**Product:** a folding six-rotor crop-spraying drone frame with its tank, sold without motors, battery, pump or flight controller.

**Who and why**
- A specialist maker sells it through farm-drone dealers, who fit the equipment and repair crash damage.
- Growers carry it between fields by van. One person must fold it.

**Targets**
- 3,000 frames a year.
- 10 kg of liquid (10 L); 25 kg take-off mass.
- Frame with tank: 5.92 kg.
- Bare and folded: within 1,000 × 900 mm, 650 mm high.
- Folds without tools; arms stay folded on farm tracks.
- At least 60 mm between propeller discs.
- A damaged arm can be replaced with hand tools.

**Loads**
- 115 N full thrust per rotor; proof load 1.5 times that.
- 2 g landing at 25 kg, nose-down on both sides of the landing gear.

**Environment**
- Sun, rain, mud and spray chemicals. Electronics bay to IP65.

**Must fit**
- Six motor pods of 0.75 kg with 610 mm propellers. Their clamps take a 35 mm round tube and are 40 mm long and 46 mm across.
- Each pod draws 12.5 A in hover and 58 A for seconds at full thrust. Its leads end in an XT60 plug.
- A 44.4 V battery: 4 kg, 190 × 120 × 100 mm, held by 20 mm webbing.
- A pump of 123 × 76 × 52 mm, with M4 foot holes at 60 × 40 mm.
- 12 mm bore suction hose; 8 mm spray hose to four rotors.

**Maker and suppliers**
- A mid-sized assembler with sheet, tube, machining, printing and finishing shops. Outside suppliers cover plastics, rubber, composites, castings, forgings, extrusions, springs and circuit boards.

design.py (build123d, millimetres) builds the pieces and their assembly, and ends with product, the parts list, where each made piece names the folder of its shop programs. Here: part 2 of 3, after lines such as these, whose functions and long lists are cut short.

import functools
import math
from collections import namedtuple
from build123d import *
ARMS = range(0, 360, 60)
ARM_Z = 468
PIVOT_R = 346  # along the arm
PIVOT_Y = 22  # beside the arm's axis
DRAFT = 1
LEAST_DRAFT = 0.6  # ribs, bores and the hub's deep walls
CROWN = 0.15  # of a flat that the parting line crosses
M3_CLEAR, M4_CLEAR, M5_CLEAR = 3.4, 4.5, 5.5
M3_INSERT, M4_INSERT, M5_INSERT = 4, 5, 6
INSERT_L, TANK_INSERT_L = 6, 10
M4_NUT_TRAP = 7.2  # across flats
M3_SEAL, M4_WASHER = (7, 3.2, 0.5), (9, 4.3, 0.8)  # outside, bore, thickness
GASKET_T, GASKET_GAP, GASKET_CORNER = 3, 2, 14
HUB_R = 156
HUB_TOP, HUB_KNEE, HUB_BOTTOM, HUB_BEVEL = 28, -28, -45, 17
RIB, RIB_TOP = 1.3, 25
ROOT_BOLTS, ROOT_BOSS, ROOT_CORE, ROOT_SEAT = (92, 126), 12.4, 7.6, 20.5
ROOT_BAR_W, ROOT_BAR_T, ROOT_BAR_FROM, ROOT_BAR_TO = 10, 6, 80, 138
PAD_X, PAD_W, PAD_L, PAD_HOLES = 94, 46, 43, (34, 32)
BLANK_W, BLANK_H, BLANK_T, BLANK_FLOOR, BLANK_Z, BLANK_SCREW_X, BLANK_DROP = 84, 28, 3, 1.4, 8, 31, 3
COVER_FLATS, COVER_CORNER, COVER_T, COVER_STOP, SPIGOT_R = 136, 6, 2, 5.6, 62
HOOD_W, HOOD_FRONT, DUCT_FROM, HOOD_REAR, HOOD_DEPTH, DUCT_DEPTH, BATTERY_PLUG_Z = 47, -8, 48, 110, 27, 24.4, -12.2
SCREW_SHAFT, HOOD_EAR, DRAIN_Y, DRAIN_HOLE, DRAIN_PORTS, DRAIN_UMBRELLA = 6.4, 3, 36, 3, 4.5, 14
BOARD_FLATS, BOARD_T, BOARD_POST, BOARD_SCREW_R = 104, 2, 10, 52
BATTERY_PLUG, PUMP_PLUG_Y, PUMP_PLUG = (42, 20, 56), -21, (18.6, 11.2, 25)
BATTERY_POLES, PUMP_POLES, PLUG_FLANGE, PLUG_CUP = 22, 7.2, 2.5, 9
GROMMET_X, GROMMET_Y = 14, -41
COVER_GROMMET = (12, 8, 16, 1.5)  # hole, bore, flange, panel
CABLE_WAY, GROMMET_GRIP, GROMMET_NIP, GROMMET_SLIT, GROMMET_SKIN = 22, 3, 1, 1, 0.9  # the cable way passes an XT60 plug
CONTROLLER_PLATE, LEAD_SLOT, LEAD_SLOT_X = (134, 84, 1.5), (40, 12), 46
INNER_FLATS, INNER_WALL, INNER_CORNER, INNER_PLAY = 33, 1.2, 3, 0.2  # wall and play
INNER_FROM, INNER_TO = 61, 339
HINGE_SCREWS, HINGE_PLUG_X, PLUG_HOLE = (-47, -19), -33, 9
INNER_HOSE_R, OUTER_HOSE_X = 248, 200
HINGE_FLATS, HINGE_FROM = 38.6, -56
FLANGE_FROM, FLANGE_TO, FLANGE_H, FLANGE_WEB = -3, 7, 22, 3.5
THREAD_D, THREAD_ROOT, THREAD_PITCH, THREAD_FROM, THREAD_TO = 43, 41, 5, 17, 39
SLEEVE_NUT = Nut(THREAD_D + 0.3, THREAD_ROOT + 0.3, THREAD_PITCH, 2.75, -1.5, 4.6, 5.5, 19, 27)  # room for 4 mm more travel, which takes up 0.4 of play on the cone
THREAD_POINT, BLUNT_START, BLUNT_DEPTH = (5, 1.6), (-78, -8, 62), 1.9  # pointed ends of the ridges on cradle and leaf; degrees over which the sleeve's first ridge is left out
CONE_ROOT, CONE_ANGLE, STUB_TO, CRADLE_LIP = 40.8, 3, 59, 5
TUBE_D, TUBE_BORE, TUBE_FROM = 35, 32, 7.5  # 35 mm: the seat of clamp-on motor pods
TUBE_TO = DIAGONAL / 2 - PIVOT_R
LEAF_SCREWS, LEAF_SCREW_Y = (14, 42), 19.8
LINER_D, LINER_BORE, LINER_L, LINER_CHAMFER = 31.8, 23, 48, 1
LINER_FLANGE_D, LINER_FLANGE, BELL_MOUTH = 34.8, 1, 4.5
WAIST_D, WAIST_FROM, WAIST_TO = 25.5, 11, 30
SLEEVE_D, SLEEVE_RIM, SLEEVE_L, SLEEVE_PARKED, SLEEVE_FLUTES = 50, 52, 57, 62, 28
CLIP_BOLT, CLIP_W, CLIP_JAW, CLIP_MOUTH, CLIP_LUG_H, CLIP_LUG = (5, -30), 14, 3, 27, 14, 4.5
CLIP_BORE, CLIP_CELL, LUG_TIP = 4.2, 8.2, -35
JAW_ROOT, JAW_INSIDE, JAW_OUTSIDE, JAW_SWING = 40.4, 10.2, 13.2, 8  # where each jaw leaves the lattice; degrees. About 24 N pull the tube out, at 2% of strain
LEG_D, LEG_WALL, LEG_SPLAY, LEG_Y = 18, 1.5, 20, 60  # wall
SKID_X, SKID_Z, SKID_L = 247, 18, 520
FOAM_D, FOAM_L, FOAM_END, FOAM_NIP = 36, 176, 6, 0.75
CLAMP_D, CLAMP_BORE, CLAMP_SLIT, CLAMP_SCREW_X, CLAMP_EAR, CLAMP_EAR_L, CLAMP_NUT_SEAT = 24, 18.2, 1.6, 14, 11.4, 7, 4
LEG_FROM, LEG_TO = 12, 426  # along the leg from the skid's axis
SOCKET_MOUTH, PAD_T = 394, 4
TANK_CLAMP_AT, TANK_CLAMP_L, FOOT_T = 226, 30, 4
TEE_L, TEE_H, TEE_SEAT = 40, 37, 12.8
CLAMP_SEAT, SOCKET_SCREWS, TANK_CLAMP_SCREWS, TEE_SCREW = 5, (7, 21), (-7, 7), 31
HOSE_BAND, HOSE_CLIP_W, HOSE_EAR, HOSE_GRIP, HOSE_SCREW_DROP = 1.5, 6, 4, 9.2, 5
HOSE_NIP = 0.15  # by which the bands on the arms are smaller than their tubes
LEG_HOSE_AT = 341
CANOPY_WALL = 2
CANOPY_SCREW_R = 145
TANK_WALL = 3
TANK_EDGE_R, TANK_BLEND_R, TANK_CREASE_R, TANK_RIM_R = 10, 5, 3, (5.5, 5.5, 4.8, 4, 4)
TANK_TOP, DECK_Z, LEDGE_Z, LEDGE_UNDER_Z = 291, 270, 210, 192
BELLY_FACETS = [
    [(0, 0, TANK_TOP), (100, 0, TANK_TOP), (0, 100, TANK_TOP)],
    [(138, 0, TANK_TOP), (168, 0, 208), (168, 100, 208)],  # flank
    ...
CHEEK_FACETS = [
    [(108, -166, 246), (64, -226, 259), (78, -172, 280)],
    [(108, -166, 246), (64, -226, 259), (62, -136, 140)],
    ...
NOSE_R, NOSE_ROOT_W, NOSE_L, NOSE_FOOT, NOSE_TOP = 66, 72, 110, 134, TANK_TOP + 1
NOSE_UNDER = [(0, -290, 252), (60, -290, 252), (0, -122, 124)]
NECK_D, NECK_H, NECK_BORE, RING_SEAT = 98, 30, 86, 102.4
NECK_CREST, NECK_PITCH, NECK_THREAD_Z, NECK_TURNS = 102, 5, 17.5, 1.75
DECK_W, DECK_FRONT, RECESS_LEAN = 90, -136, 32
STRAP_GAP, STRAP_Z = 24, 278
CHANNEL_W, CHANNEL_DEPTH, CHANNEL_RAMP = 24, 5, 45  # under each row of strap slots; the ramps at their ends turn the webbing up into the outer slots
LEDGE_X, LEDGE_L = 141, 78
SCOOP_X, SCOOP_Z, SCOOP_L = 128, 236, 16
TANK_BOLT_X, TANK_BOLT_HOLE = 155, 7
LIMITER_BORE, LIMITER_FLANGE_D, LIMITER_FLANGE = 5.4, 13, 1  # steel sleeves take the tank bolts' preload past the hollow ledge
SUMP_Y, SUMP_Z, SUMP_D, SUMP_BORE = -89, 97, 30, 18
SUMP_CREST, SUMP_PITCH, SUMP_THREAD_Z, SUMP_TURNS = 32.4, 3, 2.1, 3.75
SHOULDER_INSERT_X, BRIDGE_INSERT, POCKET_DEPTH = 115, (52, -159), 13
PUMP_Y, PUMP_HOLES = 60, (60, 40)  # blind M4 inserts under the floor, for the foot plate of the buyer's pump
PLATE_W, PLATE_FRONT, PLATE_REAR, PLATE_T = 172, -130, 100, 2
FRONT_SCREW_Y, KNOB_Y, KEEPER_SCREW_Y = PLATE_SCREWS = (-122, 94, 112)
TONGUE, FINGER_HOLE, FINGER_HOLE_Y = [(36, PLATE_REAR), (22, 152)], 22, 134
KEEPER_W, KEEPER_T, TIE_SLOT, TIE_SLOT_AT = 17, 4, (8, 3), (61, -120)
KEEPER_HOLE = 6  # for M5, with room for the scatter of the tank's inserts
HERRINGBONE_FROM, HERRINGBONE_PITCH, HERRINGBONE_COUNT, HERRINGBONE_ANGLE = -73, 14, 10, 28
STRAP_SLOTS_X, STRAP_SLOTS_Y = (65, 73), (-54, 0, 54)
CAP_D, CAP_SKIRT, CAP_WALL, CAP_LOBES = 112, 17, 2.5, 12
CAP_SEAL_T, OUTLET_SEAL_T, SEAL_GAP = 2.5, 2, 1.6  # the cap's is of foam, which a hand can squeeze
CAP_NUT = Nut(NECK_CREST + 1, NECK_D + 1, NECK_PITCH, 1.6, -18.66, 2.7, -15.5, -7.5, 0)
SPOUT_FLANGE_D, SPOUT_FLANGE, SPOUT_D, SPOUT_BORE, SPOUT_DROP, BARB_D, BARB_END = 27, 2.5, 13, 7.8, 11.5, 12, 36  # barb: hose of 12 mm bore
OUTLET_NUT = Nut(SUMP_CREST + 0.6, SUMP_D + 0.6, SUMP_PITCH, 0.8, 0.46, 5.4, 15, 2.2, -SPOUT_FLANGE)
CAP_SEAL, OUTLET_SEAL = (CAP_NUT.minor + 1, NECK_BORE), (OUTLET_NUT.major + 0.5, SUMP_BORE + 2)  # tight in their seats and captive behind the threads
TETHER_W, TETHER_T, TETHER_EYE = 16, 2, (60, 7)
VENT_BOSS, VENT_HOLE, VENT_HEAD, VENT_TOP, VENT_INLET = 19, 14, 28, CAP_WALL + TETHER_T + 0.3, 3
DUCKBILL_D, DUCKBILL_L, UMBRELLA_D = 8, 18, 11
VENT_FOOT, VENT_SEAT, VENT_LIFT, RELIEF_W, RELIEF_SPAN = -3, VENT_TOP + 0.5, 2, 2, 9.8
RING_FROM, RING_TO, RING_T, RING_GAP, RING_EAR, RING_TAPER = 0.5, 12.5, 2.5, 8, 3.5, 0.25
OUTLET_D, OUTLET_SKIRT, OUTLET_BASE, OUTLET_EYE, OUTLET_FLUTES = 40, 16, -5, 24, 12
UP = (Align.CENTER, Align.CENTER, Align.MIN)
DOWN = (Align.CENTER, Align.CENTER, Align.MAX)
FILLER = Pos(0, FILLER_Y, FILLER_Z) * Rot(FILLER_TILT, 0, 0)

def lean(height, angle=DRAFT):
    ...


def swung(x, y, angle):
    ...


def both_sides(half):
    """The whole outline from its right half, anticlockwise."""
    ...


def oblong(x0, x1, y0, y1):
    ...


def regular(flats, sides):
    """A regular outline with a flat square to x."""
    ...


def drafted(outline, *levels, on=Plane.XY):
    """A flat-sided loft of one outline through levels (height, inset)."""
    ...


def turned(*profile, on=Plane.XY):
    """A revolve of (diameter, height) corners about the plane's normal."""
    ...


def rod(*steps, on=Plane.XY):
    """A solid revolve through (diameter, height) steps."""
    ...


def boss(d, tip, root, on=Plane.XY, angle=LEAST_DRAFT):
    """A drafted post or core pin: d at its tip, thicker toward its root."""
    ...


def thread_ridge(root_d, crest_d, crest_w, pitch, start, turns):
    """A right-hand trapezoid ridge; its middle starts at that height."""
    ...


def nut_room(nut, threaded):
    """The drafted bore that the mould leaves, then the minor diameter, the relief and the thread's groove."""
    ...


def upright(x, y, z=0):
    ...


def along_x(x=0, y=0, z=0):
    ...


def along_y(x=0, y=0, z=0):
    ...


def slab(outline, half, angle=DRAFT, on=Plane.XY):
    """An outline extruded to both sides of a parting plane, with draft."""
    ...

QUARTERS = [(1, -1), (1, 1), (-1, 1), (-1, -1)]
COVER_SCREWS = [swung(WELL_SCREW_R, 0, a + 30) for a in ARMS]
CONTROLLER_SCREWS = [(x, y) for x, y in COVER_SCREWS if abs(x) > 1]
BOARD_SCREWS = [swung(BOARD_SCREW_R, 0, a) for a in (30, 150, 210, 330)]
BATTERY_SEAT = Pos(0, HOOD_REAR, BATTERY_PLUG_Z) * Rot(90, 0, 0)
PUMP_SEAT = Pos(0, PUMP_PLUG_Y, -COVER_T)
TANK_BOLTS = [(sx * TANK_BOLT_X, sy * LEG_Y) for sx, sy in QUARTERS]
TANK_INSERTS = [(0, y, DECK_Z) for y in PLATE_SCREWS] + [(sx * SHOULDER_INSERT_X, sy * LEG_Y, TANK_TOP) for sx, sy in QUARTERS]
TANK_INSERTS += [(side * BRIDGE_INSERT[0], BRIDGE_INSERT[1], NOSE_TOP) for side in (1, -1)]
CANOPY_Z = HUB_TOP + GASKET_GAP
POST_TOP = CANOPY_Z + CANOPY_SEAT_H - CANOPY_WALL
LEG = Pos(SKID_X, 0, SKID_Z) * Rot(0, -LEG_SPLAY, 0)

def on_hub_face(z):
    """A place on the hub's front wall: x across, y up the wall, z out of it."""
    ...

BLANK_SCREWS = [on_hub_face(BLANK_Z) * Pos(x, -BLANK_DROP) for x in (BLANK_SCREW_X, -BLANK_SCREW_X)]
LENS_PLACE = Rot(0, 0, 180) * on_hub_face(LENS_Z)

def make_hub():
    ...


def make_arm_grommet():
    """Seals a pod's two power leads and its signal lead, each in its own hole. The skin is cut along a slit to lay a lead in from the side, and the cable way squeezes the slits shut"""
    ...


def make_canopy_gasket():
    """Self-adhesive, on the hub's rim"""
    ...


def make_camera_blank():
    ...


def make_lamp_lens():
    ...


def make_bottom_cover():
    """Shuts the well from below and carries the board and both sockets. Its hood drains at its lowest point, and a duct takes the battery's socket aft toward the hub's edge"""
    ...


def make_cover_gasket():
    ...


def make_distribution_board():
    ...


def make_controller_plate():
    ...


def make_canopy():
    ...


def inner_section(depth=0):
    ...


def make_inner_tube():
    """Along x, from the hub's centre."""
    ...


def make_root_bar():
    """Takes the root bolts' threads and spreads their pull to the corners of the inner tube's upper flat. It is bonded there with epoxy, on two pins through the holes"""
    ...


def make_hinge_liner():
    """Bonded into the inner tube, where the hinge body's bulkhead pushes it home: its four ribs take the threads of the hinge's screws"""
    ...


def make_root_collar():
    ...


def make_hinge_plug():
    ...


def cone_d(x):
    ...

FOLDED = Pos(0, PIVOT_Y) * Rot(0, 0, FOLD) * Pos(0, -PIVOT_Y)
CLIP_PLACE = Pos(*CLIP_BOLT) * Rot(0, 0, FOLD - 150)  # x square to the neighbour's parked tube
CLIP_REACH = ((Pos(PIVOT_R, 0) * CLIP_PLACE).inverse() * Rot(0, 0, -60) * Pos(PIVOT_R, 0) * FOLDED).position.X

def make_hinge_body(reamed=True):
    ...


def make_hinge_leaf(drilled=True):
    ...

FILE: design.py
def make_outer_tube():
    with BuildPart() as tube:
        with BuildSketch(along_x(TUBE_FROM + LINER_FLANGE)):
            Circle(TUBE_D / 2)
            Circle(TUBE_BORE / 2, mode=Mode.SUBTRACT)
        extrude(amount=TUBE_TO - TUBE_FROM - LINER_FLANGE)
        with Locations(*[along_y(x) for x in LEAF_SCREWS]):
            Cylinder(M3_CLEAR / 2, TUBE_D, align=UP, mode=Mode.SUBTRACT)
    return tube.part


def make_tube_liner():
    with BuildPart() as liner:
        Cylinder(LINER_D / 2, LINER_L, align=UP)
        Cylinder(LINER_FLANGE_D / 2, LINER_FLANGE, align=UP)
        Cylinder(LINER_BORE / 2, LINER_L, align=UP, mode=Mode.SUBTRACT)
        fillet(liner.edges().filter_by(GeomType.CIRCLE).group_by(Axis.Z)[0].sort_by(SortBy.RADIUS)[0], BELL_MOUTH)
        chamfer(liner.edges().filter_by(GeomType.CIRCLE).group_by(Axis.Z)[-1], LINER_CHAMFER)
        add(turned(*oblong(WAIST_D, TUBE_D, WAIST_FROM, WAIST_TO)), mode=Mode.SUBTRACT)
        with Locations(*[along_x(0, 0, x - TUBE_FROM) for x in LEAF_SCREWS]):
            Cylinder(1.5, LINER_D, align=UP, mode=Mode.SUBTRACT)  # M3
    return liner.part


def blunt_start(nut):
    """A moulded pocket where the first ridge would run out to a feather: the thread begins at its full section, with a ramp."""
    with BuildPart() as pocket:
        add(rod((nut.major + 0.16, nut.start - 0.5), (nut.major + 0.1, nut.start + BLUNT_DEPTH)))
        add(drafted([(0, 0), *[swung(nut.major, 0, a) for a in BLUNT_START]], (nut.start - 0.5, -1), (nut.start + BLUNT_DEPTH, 2 * BLUNT_DEPTH)), mode=Mode.INTERSECT)
    return pocket.part


def make_lock_sleeve(threaded=True):
    nut, tip = SLEEVE_NUT, STUB_TO - THREAD_FROM
    with BuildPart() as sleeve:
        add(rod((SLEEVE_RIM, 0), (SLEEVE_RIM - 0.1, 1.9), (SLEEVE_D, 2.8), (SLEEVE_D - 1, 41), (SLEEVE_D - 4, 49), (TUBE_D + 5, SLEEVE_L)))
        cone = rod(*[(cone_d(THREAD_FROM + z), z) for z in (nut.floor - 1, tip + 5)], (TUBE_D + 0.6, SLEEVE_L - 2.5), (TUBE_D + 0.5, SLEEVE_L))
        for room in (rod((nut.major + 1.4, 0), (nut.major + 0.2, nut.start)), cone, *nut_room(nut, threaded)):
            add(room, mode=Mode.SUBTRACT)
        add(blunt_start(nut), mode=Mode.SUBTRACT)
        flute = drafted([(SLEEVE_D / 2 - 0.9, -0.9), (SLEEVE_D / 2 + 1, -2), (SLEEVE_D / 2 + 1, 2), (SLEEVE_D / 2 - 0.9, 0.9)], (3, 0), (50, -0.5))
        with PolarLocations(0, SLEEVE_FLUTES):
            add(flute, mode=Mode.SUBTRACT)
    return sleeve.part


def make_parking_clip(drilled=True):
    """x runs from its bolt to the parked tube's axis."""
    seat, top, ear = TUBE_D / 2 + 0.1, TUBE_D / 2 + CLIP_JAW, CLIP_LUG_H + CLIP_JAW
    throat = CLIP_REACH + math.sqrt(seat**2 - (CLIP_MOUTH / 2) ** 2)
    waist = CLIP_REACH - 16
    with BuildPart() as clip:
        with BuildSketch(Plane.XZ):
            with BuildLine():
                Polyline((CLIP_REACH - seat, 0), (CLIP_LUG + 0.05, 0), (CLIP_LUG + 0.05, CLIP_LUG_H), (-4, CLIP_LUG_H), (-4, ear), (CLIP_LUG, ear), (CLIP_LUG, top), (8, top), (waist - 13, JAW_OUTSIDE), (waist - 2, JAW_OUTSIDE))
                ThreePointArc((waist - 2, JAW_OUTSIDE), (waist + 1, JAW_OUTSIDE + 0.9), (waist + 3.5, JAW_OUTSIDE + 3.1))
                ThreePointArc((waist + 3.5, JAW_OUTSIDE + 3.1), (CLIP_REACH, top), (throat + 1, CLIP_MOUTH / 2 + CLIP_JAW))
                Polyline((throat + 1, CLIP_MOUTH / 2 + CLIP_JAW), (throat + 8, top), (throat + 9.5, top - 2.8), (throat + 1.5, CLIP_MOUTH / 2), (throat, CLIP_MOUTH / 2))
                ThreePointArc((throat, CLIP_MOUTH / 2), (CLIP_REACH, seat), (CLIP_REACH - seat, 0))
            make_face()
            mirror(about=Plane.XZ)
        extrude(amount=CLIP_W / 2, both=True)
        for k in range(4):  # lattice
            x = CLIP_LUG + 2.5 + k * CLIP_CELL
            end = x + CLIP_CELL - 1.8
            near, far = (max(top - CLIP_JAW - (at - 8) * 7.5 / (waist - 21), JAW_INSIDE) for at in (max(x, 9), end))
            for low, high in ((-1, -0.42), (-0.28, 0.28), (0.42, 1)):
                cell = [(x, low * near), (end, low * far), (end, high * far), (x, high * near)]
                add(drafted(cell, (-CLIP_W, -0.2), (0, 0), (CLIP_W, -0.2), on=Plane.XZ), mode=Mode.SUBTRACT)
        for low in (JAW_INSIDE - 2, -JAW_INSIDE):  # slits that lengthen the jaws
            add(drafted(oblong(JAW_ROOT - 0.2, CLIP_REACH, low, low + 2), (-CLIP_W, -0.2), (0, 0), (CLIP_W, -0.2), on=Plane.XZ), mode=Mode.SUBTRACT)
        add(drafted([(-5, 1.8), (2.3, 7.6), (-5, 7.6)], (-30, 0), (30, 0)), mode=Mode.SUBTRACT)  # clears the flange
        if drilled:
            Cylinder(CLIP_BORE / 2, 2 * top, mode=Mode.SUBTRACT)
    return clip.part


def hose_clip(bore, band, half):
    """A slit band with two ears below it: a screw draws them shut, and their tips grip an 8 mm hose."""
    screw, eye = -half - HOSE_SCREW_DROP, -half - 13
    with BuildPart() as clip:
        with BuildSketch():
            add(band)
            with Locations((0, -half)):
                Rectangle(2 * HOSE_EAR, 11, align=(Align.CENTER, Align.MAX))
            with Locations((0, screw)):
                Rectangle(HOSE_GRIP, 5.4, align=(Align.MAX, Align.CENTER))
            with Locations((0, eye)):
                Circle(5.6)
                Circle(4, mode=Mode.SUBTRACT)
                Rectangle(6, 8, align=(Align.CENTER, Align.MAX), mode=Mode.SUBTRACT)
            Rectangle(1.2, -eye, align=(Align.CENTER, Align.MAX), mode=Mode.SUBTRACT)
            add(bore, mode=Mode.SUBTRACT)
        extrude(amount=HOSE_CLIP_W / 2, both=True)
        add(rod((2.3, -HOSE_GRIP - 0.1), (2.3, 0), (3.1, 0), (3.1, HOSE_EAR + 0.1), on=along_x(0, screw)), mode=Mode.SUBTRACT)
    return clip.part


def make_inner_hose_clip():
    return hose_clip(inner_section(HOSE_NIP), inner_section(-HOSE_BAND), INNER_FLATS / 2)


def make_outer_hose_clip():
    return hose_clip(Circle(TUBE_D / 2 - HOSE_NIP), Circle(TUBE_D / 2 + HOSE_BAND), TUBE_D / 2)


def make_leg_hose_clip():
    return hose_clip(Circle(LEG_D / 2), Circle(LEG_D / 2 + HOSE_BAND), LEG_D / 2)


def gear_tube(start, end):
    with BuildPart() as tube:
        with BuildSketch(Plane.XY.offset(start)):
            Circle(LEG_D / 2)
            Circle(LEG_D / 2 - LEG_WALL, mode=Mode.SUBTRACT)
        extrude(amount=end - start)
    return tube.part


def make_leg():
    return gear_tube(LEG_FROM, LEG_TO)


def make_skid():
    with BuildPart() as skid:
        add(gear_tube(-SKID_L / 2, SKID_L / 2))
        with Locations(along_x(0, 0, LEG_Y), along_x(0, 0, -LEG_Y)):
            Cylinder(M3_CLEAR / 2, 2 * LEG_D, mode=Mode.SUBTRACT)
    return skid.part


def make_foam_sleeve():
    with BuildPart() as foam:
        Cylinder(FOAM_D / 2, FOAM_L, align=UP)
        fillet(foam.edges().filter_by(GeomType.CIRCLE), 4)
        Cylinder(LEG_D / 2 - FOAM_NIP, FOAM_L - FOAM_END, align=UP, mode=Mode.SUBTRACT)
    return foam.part


def clamp_ears(z):
    """The pair of ears on the +x side of a collar round z."""
    tip = CLAMP_EAR - 2 * lean(CLAMP_EAR_L)
    web = slab(oblong(z - 3.5, z + 3.5, 8, CLAMP_SCREW_X), CLAMP_EAR_L - 2.2, on=along_y())
    return [web, rod((tip, -CLAMP_SEAT), (CLAMP_EAR, 0), (tip, CLAMP_EAR_L), on=along_y(CLAMP_SCREW_X, 0, z))]


def clamp_cuts(screws, mouth, end):
    """The slit from the collar's mouth, the holes for its screws and the traps for their nuts."""
    slit = drafted(oblong(5, 25, -CLAMP_SLIT / 2, CLAMP_SLIT / 2), (end, 0.2), (mouth, 0.2 - lean(end - mouth, LEAST_DRAFT)))
    ears = [along_y(CLAMP_SCREW_X, 0, z) for z in screws]
    holes = [rod((8, -14), (8, -CLAMP_SEAT), (M4_CLEAR, -CLAMP_SEAT), (M4_CLEAR, CLAMP_EAR_L), on=ear) for ear in ears]
    traps = [drafted([swung(*p, 30) for p in regular(M4_NUT_TRAP, 6)], (CLAMP_NUT_SEAT, 0.05), (14, -0.06), on=ear) for ear in ears]
    return [slit, *holes, *traps]


SOCKET_PLACE = LEG * Pos(0, 0, SOCKET_MOUTH)
PAD_IN_SOCKET = Plane(SOCKET_PLACE.inverse() * Pos(PAD_X, 0, ARM_Z + HUB_KNEE))
TANK_CLAMP_PLACE = LEG * Pos(0, 0, TANK_CLAMP_AT)
FOOT_IN_CLAMP = Plane(TANK_CLAMP_PLACE.inverse() * Pos(TANK_BOLT_X, 0, LEDGE_Z + LIMITER_FLANGE))


def make_leg_socket(drilled=True):
    """z runs up the leg from the socket's mouth."""
    depth = LEG_TO - SOCKET_MOUTH
    ridge, edge = (-PAD_T - lean(1, LEAST_DRAFT) * (PAD_HOLES[1] / 2 - 3.5 - y) for y in (0, PAD_L / 2 + 1))
    with BuildPart() as flange:
        with BuildSketch() as outline:
            Polygon(*both_sides([(PAD_W / 2, -PAD_L / 2), (PAD_W / 2 + 0.3, 0), (PAD_W / 2, PAD_L / 2)]), align=None)
            fillet([v for v in outline.vertices() if abs(v.Y) > 1], 5)
        extrude(amount=2 * PAD_T, dir=(lean(1, LEG_SPLAY), 0, -1))
        add(drafted(both_sides([(0, ridge), (PAD_L / 2 + 1, edge), (PAD_L / 2 + 1, 1)]), (-PAD_W, 0), (PAD_W, 0), on=along_x()), mode=Mode.INTERSECT)
    with BuildPart() as socket:
        Cylinder(CLAMP_D / 2, 70, align=UP)
        add(slab([(24, -10), (24, 10), (48, 21), (70, 21), (70, -20), (58, -20)][::-1], 1.4, on=along_y()))  # gussets
        split(bisect_by=PAD_IN_SOCKET.offset(-1), keep=Keep.BOTTOM)
        add(PAD_IN_SOCKET.location * flange.part)
        add([ear for z in SOCKET_SCREWS for ear in clamp_ears(z)])
        add(rod((CLAMP_BORE + 1, 0), (CLAMP_BORE, 0.5), (CLAMP_BORE, depth), (LEG_D - 1.6, depth), (LEG_D - 3.2, 70)), mode=Mode.SUBTRACT)
        add(clamp_cuts(SOCKET_SCREWS, -1, 28), mode=Mode.SUBTRACT)
        if drilled:
            with Locations(PAD_IN_SOCKET):
                with GridLocations(*PAD_HOLES, 2, 2):
                    Cylinder(M4_CLEAR / 2, 2 * PAD_T + 0.4, mode=Mode.SUBTRACT)
    return socket.part


def make_tank_clamp(drilled=True):
    half = TANK_CLAMP_L / 2
    side = Plane(FOOT_IN_CLAMP.origin, x_dir=FOOT_IN_CLAMP.x_dir, z_dir=(0, -1, 0))
    with BuildPart() as clamp:
        Cylinder(CLAMP_D / 2, TANK_CLAMP_L)
        add(slab([(-7, 0), (6.5, 0), (7.5, 4), (12, 6), (5, 26), (-4, 26), (-7, 22)], 7, LEAST_DRAFT, on=side))
        add([ear for z in TANK_CLAMP_SCREWS for ear in clamp_ears(z)])
        add(rod((CLAMP_BORE + 1, -half), (CLAMP_BORE, 0.5 - half), (CLAMP_BORE, half - 0.5), (CLAMP_BORE + 1, half)), mode=Mode.SUBTRACT)
        add(clamp_cuts(TANK_CLAMP_SCREWS, -half - 1, half + 1), mode=Mode.SUBTRACT)
        pocket = [(-4.1, FOOT_T), (4.1, FOOT_T), (4.1, 14), (0.5, 23), (-2.5, 23), (-4.1, 21)]
        add(drafted(pocket, (-8, -0.08), (4.8, 0.05), on=side), mode=Mode.SUBTRACT)  # traps an M5 nut
        if drilled:
            add(rod((M5_CLEAR, -1), (M5_CLEAR, FOOT_T + 1), on=FOOT_IN_CLAMP), mode=Mode.SUBTRACT)
    return clamp.part


def make_tee():
    """The skid runs along x, the leg along z."""
    with BuildPart() as tee:
        Cylinder(CLAMP_D / 2 + 0.3, TEE_L, rotation=(0, 90, 0))
        Cylinder(CLAMP_D / 2, TEE_H, align=UP)
        add(rod((8, -TEE_SEAT), (9, 0), (8, TEE_SEAT), on=along_y()))
        add(clamp_ears(TEE_SCREW))
        add(rod((CLAMP_BORE + 1, -TEE_L / 2), (CLAMP_BORE, 0.5 - TEE_L / 2), (CLAMP_BORE, TEE_L / 2 - 0.5), (CLAMP_BORE + 1, TEE_L / 2), on=along_x()), mode=Mode.SUBTRACT)
        add(rod((LEG_D - 3.3, 0), (LEG_D - 3, LEG_FROM), (CLAMP_BORE, LEG_FROM), (CLAMP_BORE, TEE_H - 0.5), (CLAMP_BORE + 1, TEE_H)), mode=Mode.SUBTRACT)
        add(clamp_cuts([TEE_SCREW], TEE_H + 1, 16), mode=Mode.SUBTRACT)
        Cylinder(M3_CLEAR / 2, 40, rotation=(90, 0, 0), mode=Mode.SUBTRACT)
    return tee.part


def facet(corners, within, depth):
    """The plane through three corners, facing away from a point within and sunk by depth."""
    a, b, c = map(Vector, corners)
    normal = (b - a).cross(c - a).normalized()
    normal *= math.copysign(1, normal.dot(a - Vector(within)))
    return Plane(a - normal * depth, z_dir=normal)


TANK_FLOOR = facet(BELLY_FACETS[-1], (0, 0, LEDGE_Z), 0)
PUMP_INSERTS = [TANK_FLOOR.shift_origin(Axis((i * PUMP_HOLES[0] / 2, PUMP_Y + j * PUMP_HOLES[1] / 2, 0), (0, 0, 1))) for i, j in QUARTERS]


def pebble(facets, within, depth):
    """A convex faceted body with rounded edges, symmetric about x = 0."""
    with BuildPart() as body:
        with Locations(within):
            Box(800, 800, 800)
        for corners in facets:
            for side in (1, -1):
                split(bisect_by=facet([(side * x, y, z) for x, y, z in corners], within, TANK_EDGE_R), keep=Keep.BOTTOM)
        offset(amount=TANK_EDGE_R - depth, kind=Kind.ARC)
    return body.part


def recess(outline, floor, height, angle, depth):
    """A hollow in the tank's skin, opening from its floor with leaning sides and round corners."""
    way, grown = math.copysign(1, height), depth / math.cos(math.radians(angle))
    with BuildPart() as hollow:
        add(drafted(outline, (floor - way * depth, lean(depth, angle) - grown), (floor + height, -lean(height, angle) - grown)))
        fillet([e for e in hollow.edges() if abs(e.center().Z - floor - height) > 1], TANK_BLEND_R + depth)
    return hollow.part


def tank_nose(depth):
    with BuildPart() as nose:
        with BuildSketch(Plane(FILLER).offset(-depth)):
            flare = math.degrees(math.atan2(NOSE_ROOT_W - NOSE_R, NOSE_L))
            x, y = swung(NOSE_R - depth, 0, -flare)
            root = x + lean(NOSE_L - depth - y, flare)
            with BuildLine():
                ThreePointArc((-x, y), (0, depth - NOSE_R), (x, y))
                Polyline((x, y), (root, NOSE_L - depth), (-root, NOSE_L - depth), (-x, y))
            make_face()
        extrude(amount=-250)
        split(bisect_by=facet(NOSE_UNDER, FILLER.position, depth), keep=Keep.BOTTOM)
        split(bisect_by=Plane.XY.offset(NOSE_TOP - depth), keep=Keep.BOTTOM)
        split(bisect_by=Plane.XY.offset(NOSE_FOOT + depth), keep=Keep.TOP)
        fillet(creases(nose.part), TANK_EDGE_R - 2 - depth)
    return nose.part


def creases(part):
    """The edges of a part at which its faces meet at an angle."""
    normals = {}
    for face in part.faces():
        for edge in face.edges():
            normals.setdefault(edge, []).append(face.normal_at(edge @ 0.5))
    return [edge for edge, (a, *others) in normals.items() if others and a.get_angle(others[0]) > 1]


def tank_neck(depth, web):
    seat, d, top = RING_SEAT - 2 * depth, NECK_D - 2 * depth, NECK_H - depth
    root = seat + 3 * web + 1
    with BuildPart() as neck:
        add(rod((root, -10), (root, -depth), (seat + RING_TAPER, RING_FROM - web), (seat, RING_TO - web), (d, RING_TO + 1.5 - web), (d, top - 0.8), (d - 1.6, top)))
        if not depth:
            add(thread_ridge(NECK_D, NECK_CREST, 1.2, NECK_PITCH, NECK_THREAD_Z, NECK_TURNS))
    return neck.part


def tank_sump(depth, web):
    d, funnel = SUMP_D - 2 * depth, OUTLET_SKIRT + 1 + web
    with BuildPart() as sump:
        add(rod((d - 1.6, depth), (d, depth + 0.8), (d, funnel), (d + 18, funnel + 12)))
        if not depth:
            add(thread_ridge(SUMP_D, SUMP_CREST, 0.6, SUMP_PITCH, SUMP_THREAD_Z, SUMP_TURNS))
    return sump.part


def tank_pocket(insert, depth, flare, on):
    """A blind pocket for an insert: the wall closes round the mould's pin."""
    pin, floor = insert + 2 * depth, -POCKET_DEPTH - depth
    return rod((pin - 4.6 * flare, floor), (pin - 1.4 * flare, floor + 0.7 * flare), (pin - 0.08 * depth, floor + 2.6 * flare), (pin, -depth - flare), (pin + 4, 2 - depth - flare), on=on)


def mirrored(outline):
    return [(-x, y) for x, y in outline[::-1]]


@functools.cache
def tank_body(depth=0):
    """All that lies more than depth under the skin of the tank as moulded, with neck and sump still shut."""
    ledge, scoop = oblong(LEDGE_X, 200, -LEDGE_L, LEDGE_L), oblong(SCOOP_X, 200, -SCOOP_L, SCOOP_L)
    sides = (list, mirrored)
    deck = [recess(oblong(-DECK_W, DECK_W, DECK_FRONT, 200), DECK_Z, 30, RECESS_LEAN, depth)]
    ledges = [recess(side(ledge), z, height, 5, depth) for side in sides for z, height in ((LEDGE_Z, 90), (LEDGE_UNDER_Z, -50))]
    strap_ways = [recess(side(oblong(60, 200, -STRAP_GAP, STRAP_GAP)), STRAP_Z, 20, RECESS_LEAN, depth) for side in sides]
    scoops = [recess(side(scoop), SCOOP_Z, 60, 6, depth) for side in sides]
    reach = STRAP_SLOTS_X[1] + 1.5 - lean(CHANNEL_DEPTH, CHANNEL_RAMP)
    channels = [recess(oblong(-reach, reach, y - CHANNEL_W / 2, y + CHANNEL_W / 2), DECK_Z - CHANNEL_DEPTH, CHANNEL_DEPTH + 1, CHANNEL_RAMP, depth) for y in STRAP_SLOTS_Y]
    web = 0.4 * depth  # the powder fills the wall's inside corners
    hole, flare = TANK_BOLT_HOLE + 2 * depth, web / 2 + 0.3
    under, over = LEDGE_UNDER_Z + depth + flare, LEDGE_Z - depth - flare
    tube = [(hole + 4, under - 2), (hole, under), (hole, over), (hole + 4, over + 2)]
    pockets = [tank_pocket(M5_INSERT, depth, flare, upright(*spot)) for spot in TANK_INSERTS] + [tank_pocket(M4_INSERT, depth, flare, seat) for seat in PUMP_INSERTS]
    with BuildPart() as body:
        add(pebble(BELLY_FACETS, (0, 0, LEDGE_Z), depth))
        for bulge in (tank_nose(depth), pebble(CHEEK_FACETS, (0, -160, 240), depth)):
            add(bulge)
            fillet(body.edges(Select.NEW), TANK_CREASE_R + depth)
        for hollows, rim in zip((deck, ledges, strap_ways, scoops, channels), TANK_RIM_R):
            add(hollows, mode=Mode.SUBTRACT)
            if rim > depth:
                fillet(body.edges(Select.NEW), rim - depth)
        add([FILLER * tank_neck(depth, web), Pos(0, SUMP_Y, SUMP_Z) * tank_sump(depth, web)])
        add([rod(*tube, on=upright(x, y)) for x, y in TANK_BOLTS] + pockets, mode=Mode.SUBTRACT)
    return body.part


def make_tank():
    mouths = [rod((NECK_BORE, 10), (NECK_BORE, NECK_H + 1), on=Plane(FILLER)), rod((SUMP_BORE, -1), (SUMP_BORE, 10), on=upright(0, SUMP_Y, SUMP_Z))]
    with BuildPart() as tank:
        add(tank_body())
        add([tank_body(TANK_WALL), *mouths], mode=Mode.SUBTRACT)
    return tank.part


def make_battery_plate():
    with BuildPart() as plate:
        with BuildSketch() as outline:
            Polygon(*both_sides([(PLATE_W / 2, PLATE_FRONT), (PLATE_W / 2, PLATE_REAR), *TONGUE]), align=None)
            corners = outline.vertices()
            fillet([v for v in corners if v.Y < 0 or abs(v.X) < PLATE_W / 2], 14)
            fillet([v for v in outline.vertices() if v.Y > 0 and abs(v.X) > PLATE_W / 2 - 1], 3)
            for side in (1, -1):
                with Locations(*[(side * 32, HERRINGBONE_FROM + k * HERRINGBONE_PITCH) for k in range(HERRINGBONE_COUNT)]):
                    SlotOverall(44, 5, rotation=side * HERRINGBONE_ANGLE, mode=Mode.SUBTRACT)
                with Locations(*[(side * x, y) for x in STRAP_SLOTS_X for y in STRAP_SLOTS_Y]):
                    SlotOverall(23, 3, rotation=90, mode=Mode.SUBTRACT)  # 20 mm webbing
            with Locations(*[(0, y) for y in STRAP_SLOTS_Y]):
                SlotOverall(23, 3, rotation=90, mode=Mode.SUBTRACT)
            with Locations(TIE_SLOT_AT, (-TIE_SLOT_AT[0], TIE_SLOT_AT[1])):
                SlotOverall(*TIE_SLOT, rotation=90, mode=Mode.SUBTRACT)
            with Locations((0, FINGER_HOLE_Y)):
                Circle(FINGER_HOLE / 2, mode=Mode.SUBTRACT)
            with Locations((0, KNOB_Y), (0, KEEPER_SCREW_Y)):
                Circle(KEEPER_HOLE / 2, mode=Mode.SUBTRACT)
            SlotCenterPoint((0, PLATE_FRONT), (0, FRONT_SCREW_Y + 2), M5_CLEAR, mode=Mode.SUBTRACT)  # a notch, as the tank grows in the sun
        extrude(amount=PLATE_T, dir=(0, 0, 1))
    return plate.part


def make_plate_keeper():
    """Clamps the battery plate's tongue under a screw and a knob."""
    pitch = KEEPER_SCREW_Y - KNOB_Y
    with BuildPart() as keeper:
        with BuildSketch():
            SlotCenterToCenter(pitch, KEEPER_W, rotation=90)
            with GridLocations(0, pitch, 1, 2):
                Circle(KEEPER_HOLE / 2, mode=Mode.SUBTRACT)
        extrude(amount=KEEPER_T, dir=(0, 0, 1))
    return keeper.part


def make_filler_cap(threaded=True):
    """z = 0 is the face that bears on the seal."""
    rim, nut = NECK_CREST + 2 * CAP_WALL, CAP_NUT
    with BuildPart() as cap:
        add(rod((CAP_D, -CAP_SKIRT), (CAP_D - 0.1, 3 - CAP_SKIRT), (CAP_D - 1, 4 - CAP_SKIRT), (CAP_D - 2, -1), (rim - 2, CAP_WALL), (VENT_BOSS, CAP_WALL), (VENT_BOSS, VENT_TOP)))
        with PolarLocations(rim / 2 + 29.8, CAP_LOBES):  # finger scallops
            add(boss(60, 3.5 - CAP_SKIRT, CAP_WALL + 1, angle=DRAFT), mode=Mode.SUBTRACT)
        for room in (rod((nut.major + 3, -CAP_SKIRT), (nut.major + 0.2, nut.start)), rod((VENT_HOLE, -1), (VENT_HOLE - 0.14, 6)), *nut_room(nut, threaded)):
            add(room, mode=Mode.SUBTRACT)
        with BuildSketch(Plane.XY.offset(CAP_WALL)) as panels:
            Circle(44)
            Circle(20, mode=Mode.SUBTRACT)
            with PolarLocations(0, 3, start_angle=30, angular_range=180):
                Rectangle(100, 7, mode=Mode.SUBTRACT)
            fillet(panels.vertices(), 3)
        extrude(amount=-0.8, mode=Mode.SUBTRACT)
    return cap.part


def flat_ring(outside, bore, thickness):
    with BuildPart() as ring:
        with BuildSketch():
            Circle(outside / 2)
            Circle(bore / 2, mode=Mode.SUBTRACT)
        extrude(amount=thickness)
    return ring.part


def make_cap_seal():
    return flat_ring(*CAP_SEAL, CAP_SEAL_T)


def make_outlet_seal():
    return flat_ring(*OUTLET_SEAL, OUTLET_SEAL_T)


def make_vent_plug():
    """A rubber mushroom, tight in the cap: its head keeps the tether on and covers the vent valve. Two grooves beside the valve's stem lead the tank's pressure under the umbrella."""
    shank, chamber, roof = VENT_HOLE + 0.4, UMBRELLA_D + 1, VENT_SEAT + VENT_LIFT
    with BuildPart() as plug:
        add(rod((VENT_HOLE - 1, VENT_FOOT), (VENT_HOLE + 1.6, -0.6), (VENT_HOLE + 1.6, 0), (shank, 0), (shank, VENT_TOP), (VENT_HEAD, VENT_TOP), (VENT_HEAD, roof), (VENT_HEAD - 2, roof + 1)))
        add(rod((DUCKBILL_D, VENT_FOOT), (DUCKBILL_D, VENT_SEAT), (chamber, VENT_SEAT), (chamber, roof), (VENT_INLET, roof), (VENT_INLET, roof + 1)), mode=Mode.SUBTRACT)
        with Locations((0, 0, VENT_FOOT)):
            Box(RELIEF_W, RELIEF_SPAN, VENT_SEAT - VENT_FOOT, align=UP, mode=Mode.SUBTRACT)
    return plug.part


CAP_Z = NECK_H + SEAL_GAP

def make_tether():
    """In the filler's frame: a ring on the cap, a loop over its rim, and an eye between the neck ring's ears."""
    top, (eye_r, eye_z) = CAP_Z + CAP_WALL, TETHER_EYE
    low = eye_z - TETHER_T / 2
    bow = (top + TETHER_T - low) / 2
    with BuildPart() as tether:
        with BuildSketch(along_x()):
            with Locations((-eye_r - 4, low + bow)):
                Circle(bow)
                Circle(bow - TETHER_T, mode=Mode.SUBTRACT)
                Rectangle(2 * bow, 2 * bow, align=(Align.MIN, Align.CENTER), mode=Mode.SUBTRACT)
            Polygon(*oblong(-eye_r - 4, -12, top, top + TETHER_T), align=None)
            Polygon(*oblong(-eye_r - 4, -eye_r, low, low + TETHER_T), align=None)
            with Locations((-eye_r, eye_z)):
                Circle(3.8)
                Circle(1.6, mode=Mode.SUBTRACT)
        extrude(amount=TETHER_W / 2, both=True)
        with Locations(*[(side * TETHER_W / 2, -eye_r, eye_z) for side in (1, -1)]):
            Box(TETHER_W - RING_GAP, 13, 12, mode=Mode.SUBTRACT)
        with Locations((0, 0, top)):
            add(flat_ring(VENT_HEAD + 4, VENT_BOSS + 0.5, TETHER_T))
    return tether.part


def make_neck_ring():
    eye_r, eye_z = TETHER_EYE
    with BuildPart() as ring:
        add(rod((RING_SEAT + 2 * RING_T + 0.4, RING_FROM), (RING_SEAT + 2 * RING_T, RING_TO)))
        add(drafted(oblong(-RING_GAP / 2 - RING_EAR, RING_GAP / 2 + RING_EAR, -eye_r - 5, -NECK_D / 2 + 2), (RING_FROM, -0.07), (RING_TO, 0.07)))
        add(rod((RING_SEAT + RING_TAPER, RING_FROM), (RING_SEAT, RING_TO)), mode=Mode.SUBTRACT)
        add(drafted(oblong(-RING_GAP / 2, RING_GAP / 2, -80, -30), (RING_FROM, 0.07), (RING_TO, -0.07)), mode=Mode.SUBTRACT)
        with Locations(along_x(0, -eye_r, eye_z)):
            Cylinder(M3_CLEAR / 2, 30, mode=Mode.SUBTRACT)
        with BuildSketch(along_x(0, 0, eye_z)):
            SlotOverall(26, 4)
        extrude(amount=NECK_D, both=True, mode=Mode.SUBTRACT)
    return ring.part


SPOUT = along_y(0, 0, -SPOUT_DROP)
SPOUT_THROAT = [(SPOUT_BORE - 3, -SPOUT_DROP - SPOUT_BORE / 2 - 0.2), (SPOUT_BORE + 0.6, -SPOUT_DROP - 1.5), (SPOUT_BORE + 1, -3), (SUMP_BORE - 2, 0)]


def make_outlet(threaded=True):
    """A union nut: it presses the spout's flange and the seal against the sump, whichever way the hose points. z = 0 is the seal's underside."""
    nut = OUTLET_NUT
    with BuildPart() as outlet:
        add(rod((OUTLET_D - 3, OUTLET_BASE), (OUTLET_D - 0.6, OUTLET_BASE + 1.2), (OUTLET_D, OUTLET_SKIRT)))
        with PolarLocations(OUTLET_D / 2 + 3, OUTLET_FLUTES, start_angle=180 / OUTLET_FLUTES):
            add(boss(8, OUTLET_SKIRT - 3, OUTLET_BASE - 1), mode=Mode.SUBTRACT)
        for room in (rod((nut.major + 2, OUTLET_SKIRT), (nut.major + 0.2, nut.start)), rod((OUTLET_EYE + 1, OUTLET_BASE), (OUTLET_EYE, nut.floor)), *nut_room(nut, threaded)):
            add(room, mode=Mode.SUBTRACT)
    return outlet.part


def make_outlet_spout():
    """A flanged elbow with a hose barb, which threads through the union nut's eye"""
    with BuildPart() as spout:
        add(rod((SPOUT_D - 6, -SPOUT_DROP - SPOUT_D / 2), (SPOUT_D - 2.2, -SPOUT_DROP - 4.6), (SPOUT_D, -SPOUT_DROP - 1), (SPOUT_D, -SPOUT_FLANGE - 2.5), (SPOUT_D + 4, -SPOUT_FLANGE - 0.9),
                (OUTLET_EYE - 1, -SPOUT_FLANGE - 0.8), (OUTLET_EYE - 0.2, -SPOUT_FLANGE), (SPOUT_FLANGE_D, -SPOUT_FLANGE), (SPOUT_FLANGE_D, 0)))
        add(rod((BARB_D, 0), (BARB_D, BARB_END - 11), (BARB_D + 1.4, BARB_END - 10.7), (BARB_D, BARB_END - 6), (BARB_D + 1.4, BARB_END - 5.7), (BARB_D - 0.6, BARB_END), on=SPOUT))
        add([rod(*SPOUT_THROAT), boss(SPOUT_BORE, 0, BARB_END + 1, on=SPOUT)], mode=Mode.SUBTRACT)
    return spout.part


# Standard parts and bought units
def socket_screw(d, length, head, key):
    """A shank under a head of (diameter, height) steps, with a hexagon socket."""
    top = head[-1][1]
    with BuildPart() as screw:
        add(rod((0.77 * d, -length), (d, 0.12 * d - length), (d, head[0][1]), *[step for step in head if step != (d, head[0][1])]))
        with BuildSketch(Plane.XY.offset(top)):
            RegularPolygon(key / 2, 6, major_radius=False)
        extrude(amount=0.55 * (head[0][1] - top), mode=Mode.SUBTRACT)
    return screw.part


def make_cap_screw(d, length):
    head, key = {3: (5.5, 2.5), 4: (7, 3), 5: (8.5, 4)}[d]  # ISO 4762
    return socket_screw(d, length, [(head, 0), (head, 0.9 * d), (0.9 * head, d)], key)


def make_button_screw(d, length):
    head, key = {3: (5.7, 2), 4: (7.6, 2.5), 5: (9.5, 3), 6: (10.5, 4)}[d]  # ISO 7380
    return socket_screw(d, length, [(head, 0), (head, 0.08 * d), (0.9 * head, 0.22 * d), (0.7 * head, 0.42 * d), (0.46 * head, 0.55 * d)], key)


def make_countersunk_screw(length):
    return socket_screw(3, length, [(3, -1.86), (6.72, 0)], 2)  # ISO 10642 M3


def make_tapping_screw():
    with BuildPart() as screw:
        add(rod((0.6, -13), (2.9, -10.7), (2.9, 0), (5.5, 0), (5.5, 1.4), (3.6, 2.4)))
        with Locations(Pos(0, 0, 2.4), Location((0, 0, 2.4), 90)):
            Box(3, 0.7, 2.6, mode=Mode.SUBTRACT)
    return screw.part


def make_lock_nut(d):
    flats, height, overall = {3: (5.5, 2.4, 4), 4: (7, 3.2, 5), 5: (8, 4.7, 6.2), 6: (10, 5.2, 7)}[d]  # ISO 10511 for M3 and M4, ISO 7040 for M5 and M6
    with BuildPart() as nut:
        with BuildSketch():
            RegularPolygon(flats / 2, 6, major_radius=False)
        extrude(amount=height)
        add(rod((0.94 * flats, height), (0.8 * flats, overall)))
        Hole(d / 2)
    return nut.part


def make_insert(d, length):
    with BuildPart() as insert:
        Cylinder(d / 2 + 0.5, length, align=DOWN)
        Hole(d / 2)
    return insert.part


def make_grommet(hole, bore, lip, panel):
    """The panel's outer face is z = 0; a skin shuts the bore until it is pierced for a lead."""
    back = -panel
    return turned((0, 2), (lip - 1, 2), (lip, 0), (hole, 0), (hole, back), (lip, back), (lip - 1, back - 2), (bore, back - 2), (bore, 1.2), (0, 1.2))


def make_vent_valve():
    """Its duckbill lets air in as the tank drains; its umbrella lifts when the tank warms up."""
    bead = VENT_FOOT - VENT_SEAT
    with BuildPart() as valve:
        add(rod((DUCKBILL_D, -DUCKBILL_L), (DUCKBILL_D, bead - 1.5), (DUCKBILL_D + 0.8, bead), (DUCKBILL_D, bead), (DUCKBILL_D, 0), (UMBRELLA_D, 0), (UMBRELLA_D, 0.4), (DUCKBILL_D, 1)))
        add(drafted(both_sides([(0.5, -DUCKBILL_L), (UMBRELLA_D / 2 + 0.5, bead), (UMBRELLA_D / 2 + 0.5, 2)]), (-UMBRELLA_D, 0), (UMBRELLA_D, 0), on=along_x()), mode=Mode.INTERSECT)
        add(rod((0.6, 1.5 - DUCKBILL_L), (DUCKBILL_D - 2, bead - 2), (DUCKBILL_D - 2, 2)), mode=Mode.SUBTRACT)
    return valve.part


def make_drain_valve():
    """An umbrella under the hood's floor, which is z = 0: water runs out past it, and spray presses it shut."""
    return rod((DRAIN_HOLE + 2, -1.6), (DRAIN_UMBRELLA, -0.4), (DRAIN_UMBRELLA, 0), (DRAIN_HOLE, 0), (DRAIN_HOLE, COVER_T), (DRAIN_HOLE + 1.2, COVER_T), (DRAIN_HOLE - 1, COVER_T + 2.5))


def make_limiter():
    """z = 0 is the underside of its flange."""
    foot = LEDGE_UNDER_Z - LEDGE_Z
    return turned((LIMITER_BORE, foot), (TANK_BOLT_HOLE, foot), (TANK_BOLT_HOLE, 0), (LIMITER_FLANGE_D, 0), (LIMITER_FLANGE_D, LIMITER_FLANGE), (LIMITER_BORE, LIMITER_FLANGE))


def make_thumb_screw(length):
    return rod((3.9, -length), (5, 0.6 - length), (5, 0), (10, 0), (10, 3), (8, 4), (8, 7), (14, 7.5), (14, 11), (12.5, 12))


def make_power_socket(sizes, poles, pin):
    """A flanged two-pole socket: the flange bears on z = 0, the plug comes from below, the solder cups point up."""
    length, width, spacing = sizes
    with BuildPart() as socket:
        with BuildSketch():
            RectangleRounded(spacing + 8, width + 5, 3)
            with GridLocations(spacing, 0, 2, 1):
                Circle(M3_CLEAR / 2, mode=Mode.SUBTRACT)
        extrude(amount=-PLUG_FLANGE)
        with BuildSketch(Plane.XY.offset(-12)):
            RectangleRounded(length, width, 2)
        extrude(amount=17)
        with Locations((0, 0, -12)):
            with GridLocations(poles, 0, 2, 1):
                Cylinder(pin / 2, 12 + PLUG_CUP, align=UP)
                Cylinder(pin / 2 + 0.5, 11, align=UP, mode=Mode.SUBTRACT)
    return socket.part


if __name__ == "__main__":
    hub = Pos(0, 0, ARM_Z)
    arms = [hub * Rot(0, 0, a) for a in ARMS]
    hinges = [arm * Pos(PIVOT_R, 0) for arm in arms]
    outers = [hinge * FOLDED for hinge in hinges]
    sprayers = (0, 3, 4, 5)  # the four arms that carry nozzles
    sides = [Rot(0, 0, a) for a in (0, 180)]
    stations = [side * Pos(0, y) for side in sides for y in (-LEG_Y, LEG_Y)]
    legs = [station * LEG for station in stations]
    sockets = [station * SOCKET_PLACE for station in stations]
    clamps = [station * TANK_CLAMP_PLACE for station in stations]
    tees = [leg * Rot(0, 0, -90) for leg in legs]
    cover = hub * Pos(0, 0, HUB_BOTTOM - GASKET_GAP)
    cap = FILLER * Pos(0, 0, CAP_Z)
    outlet = Pos(0, SUMP_Y, SUMP_Z - SEAL_GAP)
    flip, to_x, to_y = Rot(180, 0, 0), along_x().location, along_y().location

    posts = [arm * Pos(CANOPY_SCREW_R, 0, POST_TOP) for arm in arms]
    well_tops = [hub * Pos(x, y, RIB_TOP) for x, y in CONTROLLER_SCREWS]
    well_feet = [hub * Pos(x, y, HUB_BOTTOM) * flip for x, y in COVER_SCREWS]
    fronts = [hub * place for place in BLANK_SCREWS]
    board_posts = [cover * Pos(x, y, BOARD_POST) for x, y in BOARD_SCREWS]
    plug_holes = [cover * seat * Pos(side * sizes[2] / 2, 0) for seat, sizes in ((BATTERY_SEAT, BATTERY_PLUG), (PUMP_SEAT, PUMP_PLUG)) for side in (1, -1)]
    pads = [station * Pos(PAD_X + i * PAD_HOLES[0] / 2, j * PAD_HOLES[1] / 2, ARM_Z + HUB_KNEE) * flip for station in stations for i, j in QUARTERS]
    ears = [place * Pos(CLAMP_SCREW_X, 0, z) * to_y for places, heights in ((sockets, SOCKET_SCREWS), (clamps, TANK_CLAMP_SCREWS), (tees, [TEE_SCREW])) for place in places for z in heights]
    flats = [hinge * Pos(x, 0) * Rot(a, 0, 0) * Pos(0, 0, HINGE_FLATS / 2 + CROWN * (a % 180 > 0)) for hinge in hinges for a in range(0, 360, 90) for x in HINGE_SCREWS]
    inner_clips = [arms[k] * Pos(INNER_HOSE_R, 0) * to_x for k in sprayers]
    outer_clips = [outers[k] * Pos(OUTER_HOSE_X, 0) * to_x for k in sprayers]
    leg_clips = [legs[k] * Pos(0, 0, LEG_HOSE_AT) * Rot(0, 0, turn) for k, turn in ((0, 180), (3, 0))]
    clip_screws = [clip * Pos(HOSE_EAR, -d / 2 - HOSE_SCREW_DROP) * to_x for clips, d in ((inner_clips, INNER_FLATS), (outer_clips, TUBE_D), (leg_clips, LEG_D)) for clip in clips]
    eye = FILLER * Pos(0, -TETHER_EYE[0], TETHER_EYE[1]) * to_x

    inner_tube, root_collar, hinge_body, hinge_plug, parking_clip = make_inner_tube(), make_root_collar(), make_hinge_body(), make_hinge_plug(), make_parking_clip()
    arm_grommet, hinge_leaf, outer_tube, tube_liner, lock_sleeve = make_arm_grommet(), make_hinge_leaf(), make_outer_tube(), make_tube_liner(), make_lock_sleeve()
    hinge_liner, inner_hose_clip, outer_hose_clip, leg_hose_clip = make_hinge_liner(), make_inner_hose_clip(), make_outer_hose_clip(), make_leg_hose_clip()
    leg_socket, leg_tube, tank_clamp, tee, skid, foam_sleeve = make_leg_socket(), make_leg(), make_tank_clamp(), make_tee(), make_skid(), make_foam_sleeve()
    m3_insert, m4_insert, m5_insert, m5_nut, limiter = make_insert(3, INSERT_L), make_insert(4, INSERT_L), make_insert(5, TANK_INSERT_L), make_lock_nut(5), make_limiter()
    cover_grommet, root_bar, m3_seal, m4_washer = make_grommet(*COVER_GROMMET), make_root_bar(), flat_ring(*M3_SEAL), flat_ring(*M4_WASHER)
    m3_nut, m4_nut, m6_nut, m5_washer, m6_washer = make_lock_nut(3), make_lock_nut(4), make_lock_nut(6), flat_ring(15, 5.3, 1.2), flat_ring(12, 6.4, 1.6)
    m3x6, m3x8, m3x10, m3x30, m4x40, m6x55 = (make_button_screw(*size) for size in ((3, 6), (3, 8), (3, 10), (3, 30), (4, 40), (6, 55)))
    m4x12, m4x16, m5x35 = (make_cap_screw(*size) for size in ((4, 12), (4, 16), (5, 35)))
    leaf_screw, tapping_screw, pump_insert = make_countersunk_screw(8), make_tapping_screw(), make_insert(4, TANK_INSERT_L)

    assembly = Compound(children=[
        hub * make_hub(),  # Hub-1
        hub * Pos(0, 0, CANOPY_Z) * make_canopy(),  # Canopy-1
        hub * Pos(0, 0, HUB_TOP) * make_canopy_gasket(),  # Canopy gasket-1
        *[post * Pos(0, 0, CANOPY_WALL) * m3_seal for post in posts],  # Canopy washer
        *[post * Pos(0, 0, CANOPY_WALL + M3_SEAL[2]) * m3x8 for post in posts],  # Canopy screw
        hub * on_hub_face(BLANK_Z) * make_camera_blank(),  # Camera blank-1
        *[front * Pos(0, 0, BLANK_FLOOR) * m3x6 for front in fronts],  # Blank screw
        hub * LENS_PLACE * make_lamp_lens(),  # Lamp lens-1
        hub * Pos(0, 0, RIB_TOP) * make_controller_plate(),  # Controller plate-1
        *[top * Pos(0, 0, CONTROLLER_PLATE[2]) * m3x8 for top in well_tops],  # Controller screw
        *[place * m3_insert for place in posts + well_tops + well_feet + fronts],  # Hub insert
        cover * make_bottom_cover(),  # Bottom cover-1
        cover * make_cover_gasket(),  # Cover gasket-1
        *[cover * Pos(x, y, -COVER_T) * flip * m3x10 for x, y in COVER_SCREWS],  # Cover screw
        *[place * m3_insert for place in board_posts],  # Cover insert
        *[cover * Pos(x, GROMMET_Y, -COVER_T) * flip * cover_grommet for x in (GROMMET_X, -GROMMET_X)],  # Grommet
        cover * Pos(0, 0, BOARD_POST) * make_distribution_board(),  # Distribution board-1
        *[post * Pos(0, 0, BOARD_T) * m3x8 for post in board_posts],  # Board screw
        cover * BATTERY_SEAT * make_power_socket(BATTERY_PLUG, BATTERY_POLES, 10),  # Battery socket-1
        cover * PUMP_SEAT * make_power_socket(PUMP_PLUG, PUMP_POLES, 4),  # Pump socket-1
        *[hole * flip * Pos(0, 0, PLUG_FLANGE) * m3x10 for hole in plug_holes],  # Socket screw
        *[hole * Pos(0, 0, wall) * Rot(0, 0, 30) * m3_nut for hole, wall in zip(plug_holes, (HOOD_EAR, HOOD_EAR, COVER_T, COVER_T))],  # Socket nut
        cover * Pos(0, DRAIN_Y, -HOOD_DEPTH) * make_drain_valve(),  # Drain valve-1
        *[arm * Pos(INNER_FROM - 0.3 - GROMMET_GRIP, 0) * to_x * flip * arm_grommet for arm in arms],  # Arm grommet
        *[arm * inner_tube for arm in arms],  # Inner tube
        *[arm * Pos(HUB_R + 0.1, 0) * to_x * root_collar for arm in arms],  # Root collar
        *[arm * Pos(r, 0, ROOT_SEAT) * m4_washer for arm in arms for r in ROOT_BOLTS],  # Root washer
        *[arm * Pos(r, 0, ROOT_SEAT + M4_WASHER[2]) * m4x12 for arm in arms for r in ROOT_BOLTS],  # Root bolt
        *[arm * Pos(0, 0, (INNER_FLATS - ROOT_BAR_T) / 2 - INNER_WALL) * root_bar for arm in arms],  # Root bar
        *[hinge * hinge_body for hinge in hinges],  # Hinge body
        *[hinge * hinge_liner for hinge in hinges],  # Hinge liner
        *[flat * m3x8 for flat in flats],  # Hinge screw
        *[hinge * Rot(a, 0, 0) * Pos(HINGE_PLUG_X, 0, HINGE_FLATS / 2) * hinge_plug for hinge in hinges for a in (0, 180)],  # Hinge plug
        *[hinge * Pos(0, PIVOT_Y, FLANGE_H) * m6x55 for hinge in hinges],  # Pivot bolt
        *[hinge * Pos(0, PIVOT_Y, -FLANGE_H) * flip * m6_washer for hinge in hinges],  # Pivot washer
        *[hinge * Pos(0, PIVOT_Y, -FLANGE_H - 1.6) * flip * m6_nut for hinge in hinges],  # Pivot nut
        *[hinge * CLIP_PLACE * parking_clip for hinge in hinges],  # Parking clip
        *[hinge * Pos(*CLIP_BOLT, CLIP_LUG_H + CLIP_JAW) * m4x40 for hinge in hinges],  # Clip bolt
        *[hinge * Pos(*CLIP_BOLT, -CLIP_LUG_H - CLIP_JAW) * flip * m4_nut for hinge in hinges],  # Clip nut
        *[outer * hinge_leaf for outer in outers],  # Hinge leaf
        *[outer * outer_tube for outer in outers],  # Outer tube
        *[outer * Pos(TUBE_FROM, 0) * to_x * tube_liner for outer in outers],  # Tube liner
        *[outer * Pos(x, LEAF_SCREW_Y) * to_y * leaf_screw for outer in outers for x in LEAF_SCREWS],  # Leaf screw
        *[outer * Pos(SLEEVE_PARKED, 0) * to_x * lock_sleeve for outer in outers],  # Lock sleeve
        *[place * inner_hose_clip for place in inner_clips],  # Inner hose clip
        *[place * outer_hose_clip for place in outer_clips],  # Outer hose clip
        *[place * leg_hose_clip for place in leg_clips],  # Leg hose clip
        *[place * tapping_screw for place in clip_screws],  # Hose clip screw
        *[place * leg_socket for place in sockets],  # Leg socket
        *[pad * m4_insert for pad in pads],  # Pad insert
        *[pad * Pos(0, 0, PAD_T) * m4x12 for pad in pads],  # Pad screw
        *[place * leg_tube for place in legs],  # Leg
        *[place * tank_clamp for place in clamps],  # Tank clamp
        *[place * tee for place in tees],  # Tee
        *[ear * Pos(0, 0, CLAMP_NUT_SEAT) * m4_nut for ear in ears],  # Clamp nut
        *[ear * flip * Pos(0, 0, CLAMP_SEAT) * m4x16 for ear in ears],  # Clamp screw
        *[side * LEG * Rot(90, 0, 0) * skid for side in sides],  # Skid
        *[place * to_y * Pos(0, 0, TEE_SEAT) * m3x30 for place in tees],  # Skid bolt
        *[place * to_y * flip * Pos(0, 0, TEE_SEAT) * m3_nut for place in tees],  # Skid nut
        *[side * LEG * Rot(a, 0, 0) * Pos(0, 0, SKID_L / 2 + FOAM_END - FOAM_L) * foam_sleeve for side in sides for a in (90, -90)],  # Foam sleeve
        Location() * make_tank(),  # Tank-1
        *[station * Pos(TANK_BOLT_X, 0, LEDGE_Z) * limiter for station in stations],  # Tank sleeve
        *[station * Pos(TANK_BOLT_X, 0, LEDGE_Z + LIMITER_FLANGE + FOOT_T) * Rot(0, 0, 30) * m5_nut for station in stations],  # Tank nut
        *[station * Pos(TANK_BOLT_X, 0, LEDGE_UNDER_Z) * flip * m5_washer for station in stations],  # Tank washer
        *[station * Pos(TANK_BOLT_X, 0, LEDGE_UNDER_Z - 1.2) * flip * m5x35 for station in stations],  # Tank bolt
        *[Pos(*spot) * m5_insert for spot in TANK_INSERTS],  # Tank insert
        *[seat.location * pump_insert for seat in PUMP_INSERTS],  # Pump insert
        Pos(0, 0, DECK_Z) * make_battery_plate(),  # Battery plate-1
        Pos(0, FRONT_SCREW_Y, DECK_Z + PLATE_T) * make_button_screw(5, 12),  # Plate screw-1
        Pos(0, (KNOB_Y + KEEPER_SCREW_Y) / 2, DECK_Z + PLATE_T) * make_plate_keeper(),  # Plate keeper-1
        Pos(0, KEEPER_SCREW_Y, DECK_Z + PLATE_T + KEEPER_T) * make_button_screw(5, 16),  # Keeper screw-1
        Pos(0, KNOB_Y, DECK_Z + PLATE_T + KEEPER_T) * make_thumb_screw(16),  # Keeper knob-1
        cap * make_filler_cap(),  # Filler cap-1
        cap * Pos(0, 0, -CAP_SEAL_T) * make_cap_seal(),  # Cap seal-1
        cap * make_vent_plug(),  # Vent plug-1
        cap * Pos(0, 0, VENT_SEAT) * make_vent_valve(),  # Vent valve-1
        FILLER * make_tether(),  # Tether-1
        FILLER * make_neck_ring(),  # Neck ring-1
        eye * Pos(0, 0, RING_GAP / 2 + RING_EAR) * make_button_screw(3, 20),  # Ring bolt-1
        eye * flip * Pos(0, 0, RING_GAP / 2 + RING_EAR) * m3_nut,  # Ring nut-1
        outlet * make_outlet(),  # Outlet-1
        outlet * make_outlet_spout(),  # Outlet spout-1
        outlet * make_outlet_seal(),  # Outlet seal-1
    ])


    def copies(name, count):
        return [f"{name}-{k}" for k in range(1, count + 1)]

    def made(name, material, finish, **more):
        return {name: {"folder": name.lower().replace(" ", "_"), "material": material, "finish": finish, **more}}

    def bought(standard, *names, **more):
        return {name: {"bought": standard, **more} for name in names}

    def way(place, direction=(0, 0, 1)):
        return (place * Pos(*direction)).position - place.position

    def put(copy, place=Location(), direction=(0, 0, 1), travel=20):
        return {"put": [copy] if isinstance(copy, str) else copy, "from": way(place, direction), "travel": travel}

    def each(name, places, direction=(0, 0, 1), travel=20, first=1):
        return [put(f"{name}-{k}", place, direction, travel) for k, place in enumerate(places, first)]

    nylon, rubber, foam, anodised = "#2c2c2e plastic", "black rubber", "black foam", "#343436 anodised"
    stainless = {"material": "stainless steel 304", "finish": "stainless steel"}
    below, outward = (0, 0, -1), (1, 0, 0)
    numbers = range(1, len(ARMS) + 1)
    before = {k: (k - 2) % len(ARMS) + 1 for k in numbers}
    after = {k: k % len(ARMS) + 1 for k in numbers}
    cap_turns = 360 * (CAP_SKIRT + 1) / NECK_PITCH  # cap and outlet leave their threads about a turn before their ranges end, and are lifted off
    locked = 360 * (THREAD_FROM - SLEEVE_PARKED) / THREAD_PITCH  # only the last three turns are on the thread; off it the sleeve slides free along the tube

    pieces = {
        **made("Hub", "PA6-GF30", nylon),
        **made("Canopy", "ASA", "white plastic"),
        **made("Canopy gasket", "foam", foam),  # closed-cell EPDM
        **made("Camera blank", "ASA", "black plastic"),
        **made("Lamp lens", "PC", "clear"),
        **made("Controller plate", "phenolic laminate", "black plastic"),
        **made("Bottom cover", "PA6-GF30", nylon),
        **made("Cover gasket", "foam", foam),  # closed-cell EPDM
        **made("Distribution board", "FR4", "green plastic"),
        **made("Arm grommet", "rubber EPDM", rubber),
        **made("Inner tube", "aluminium 6061-T6", anodised),
        **made("Root bar", "aluminium 6061-T6", anodised),
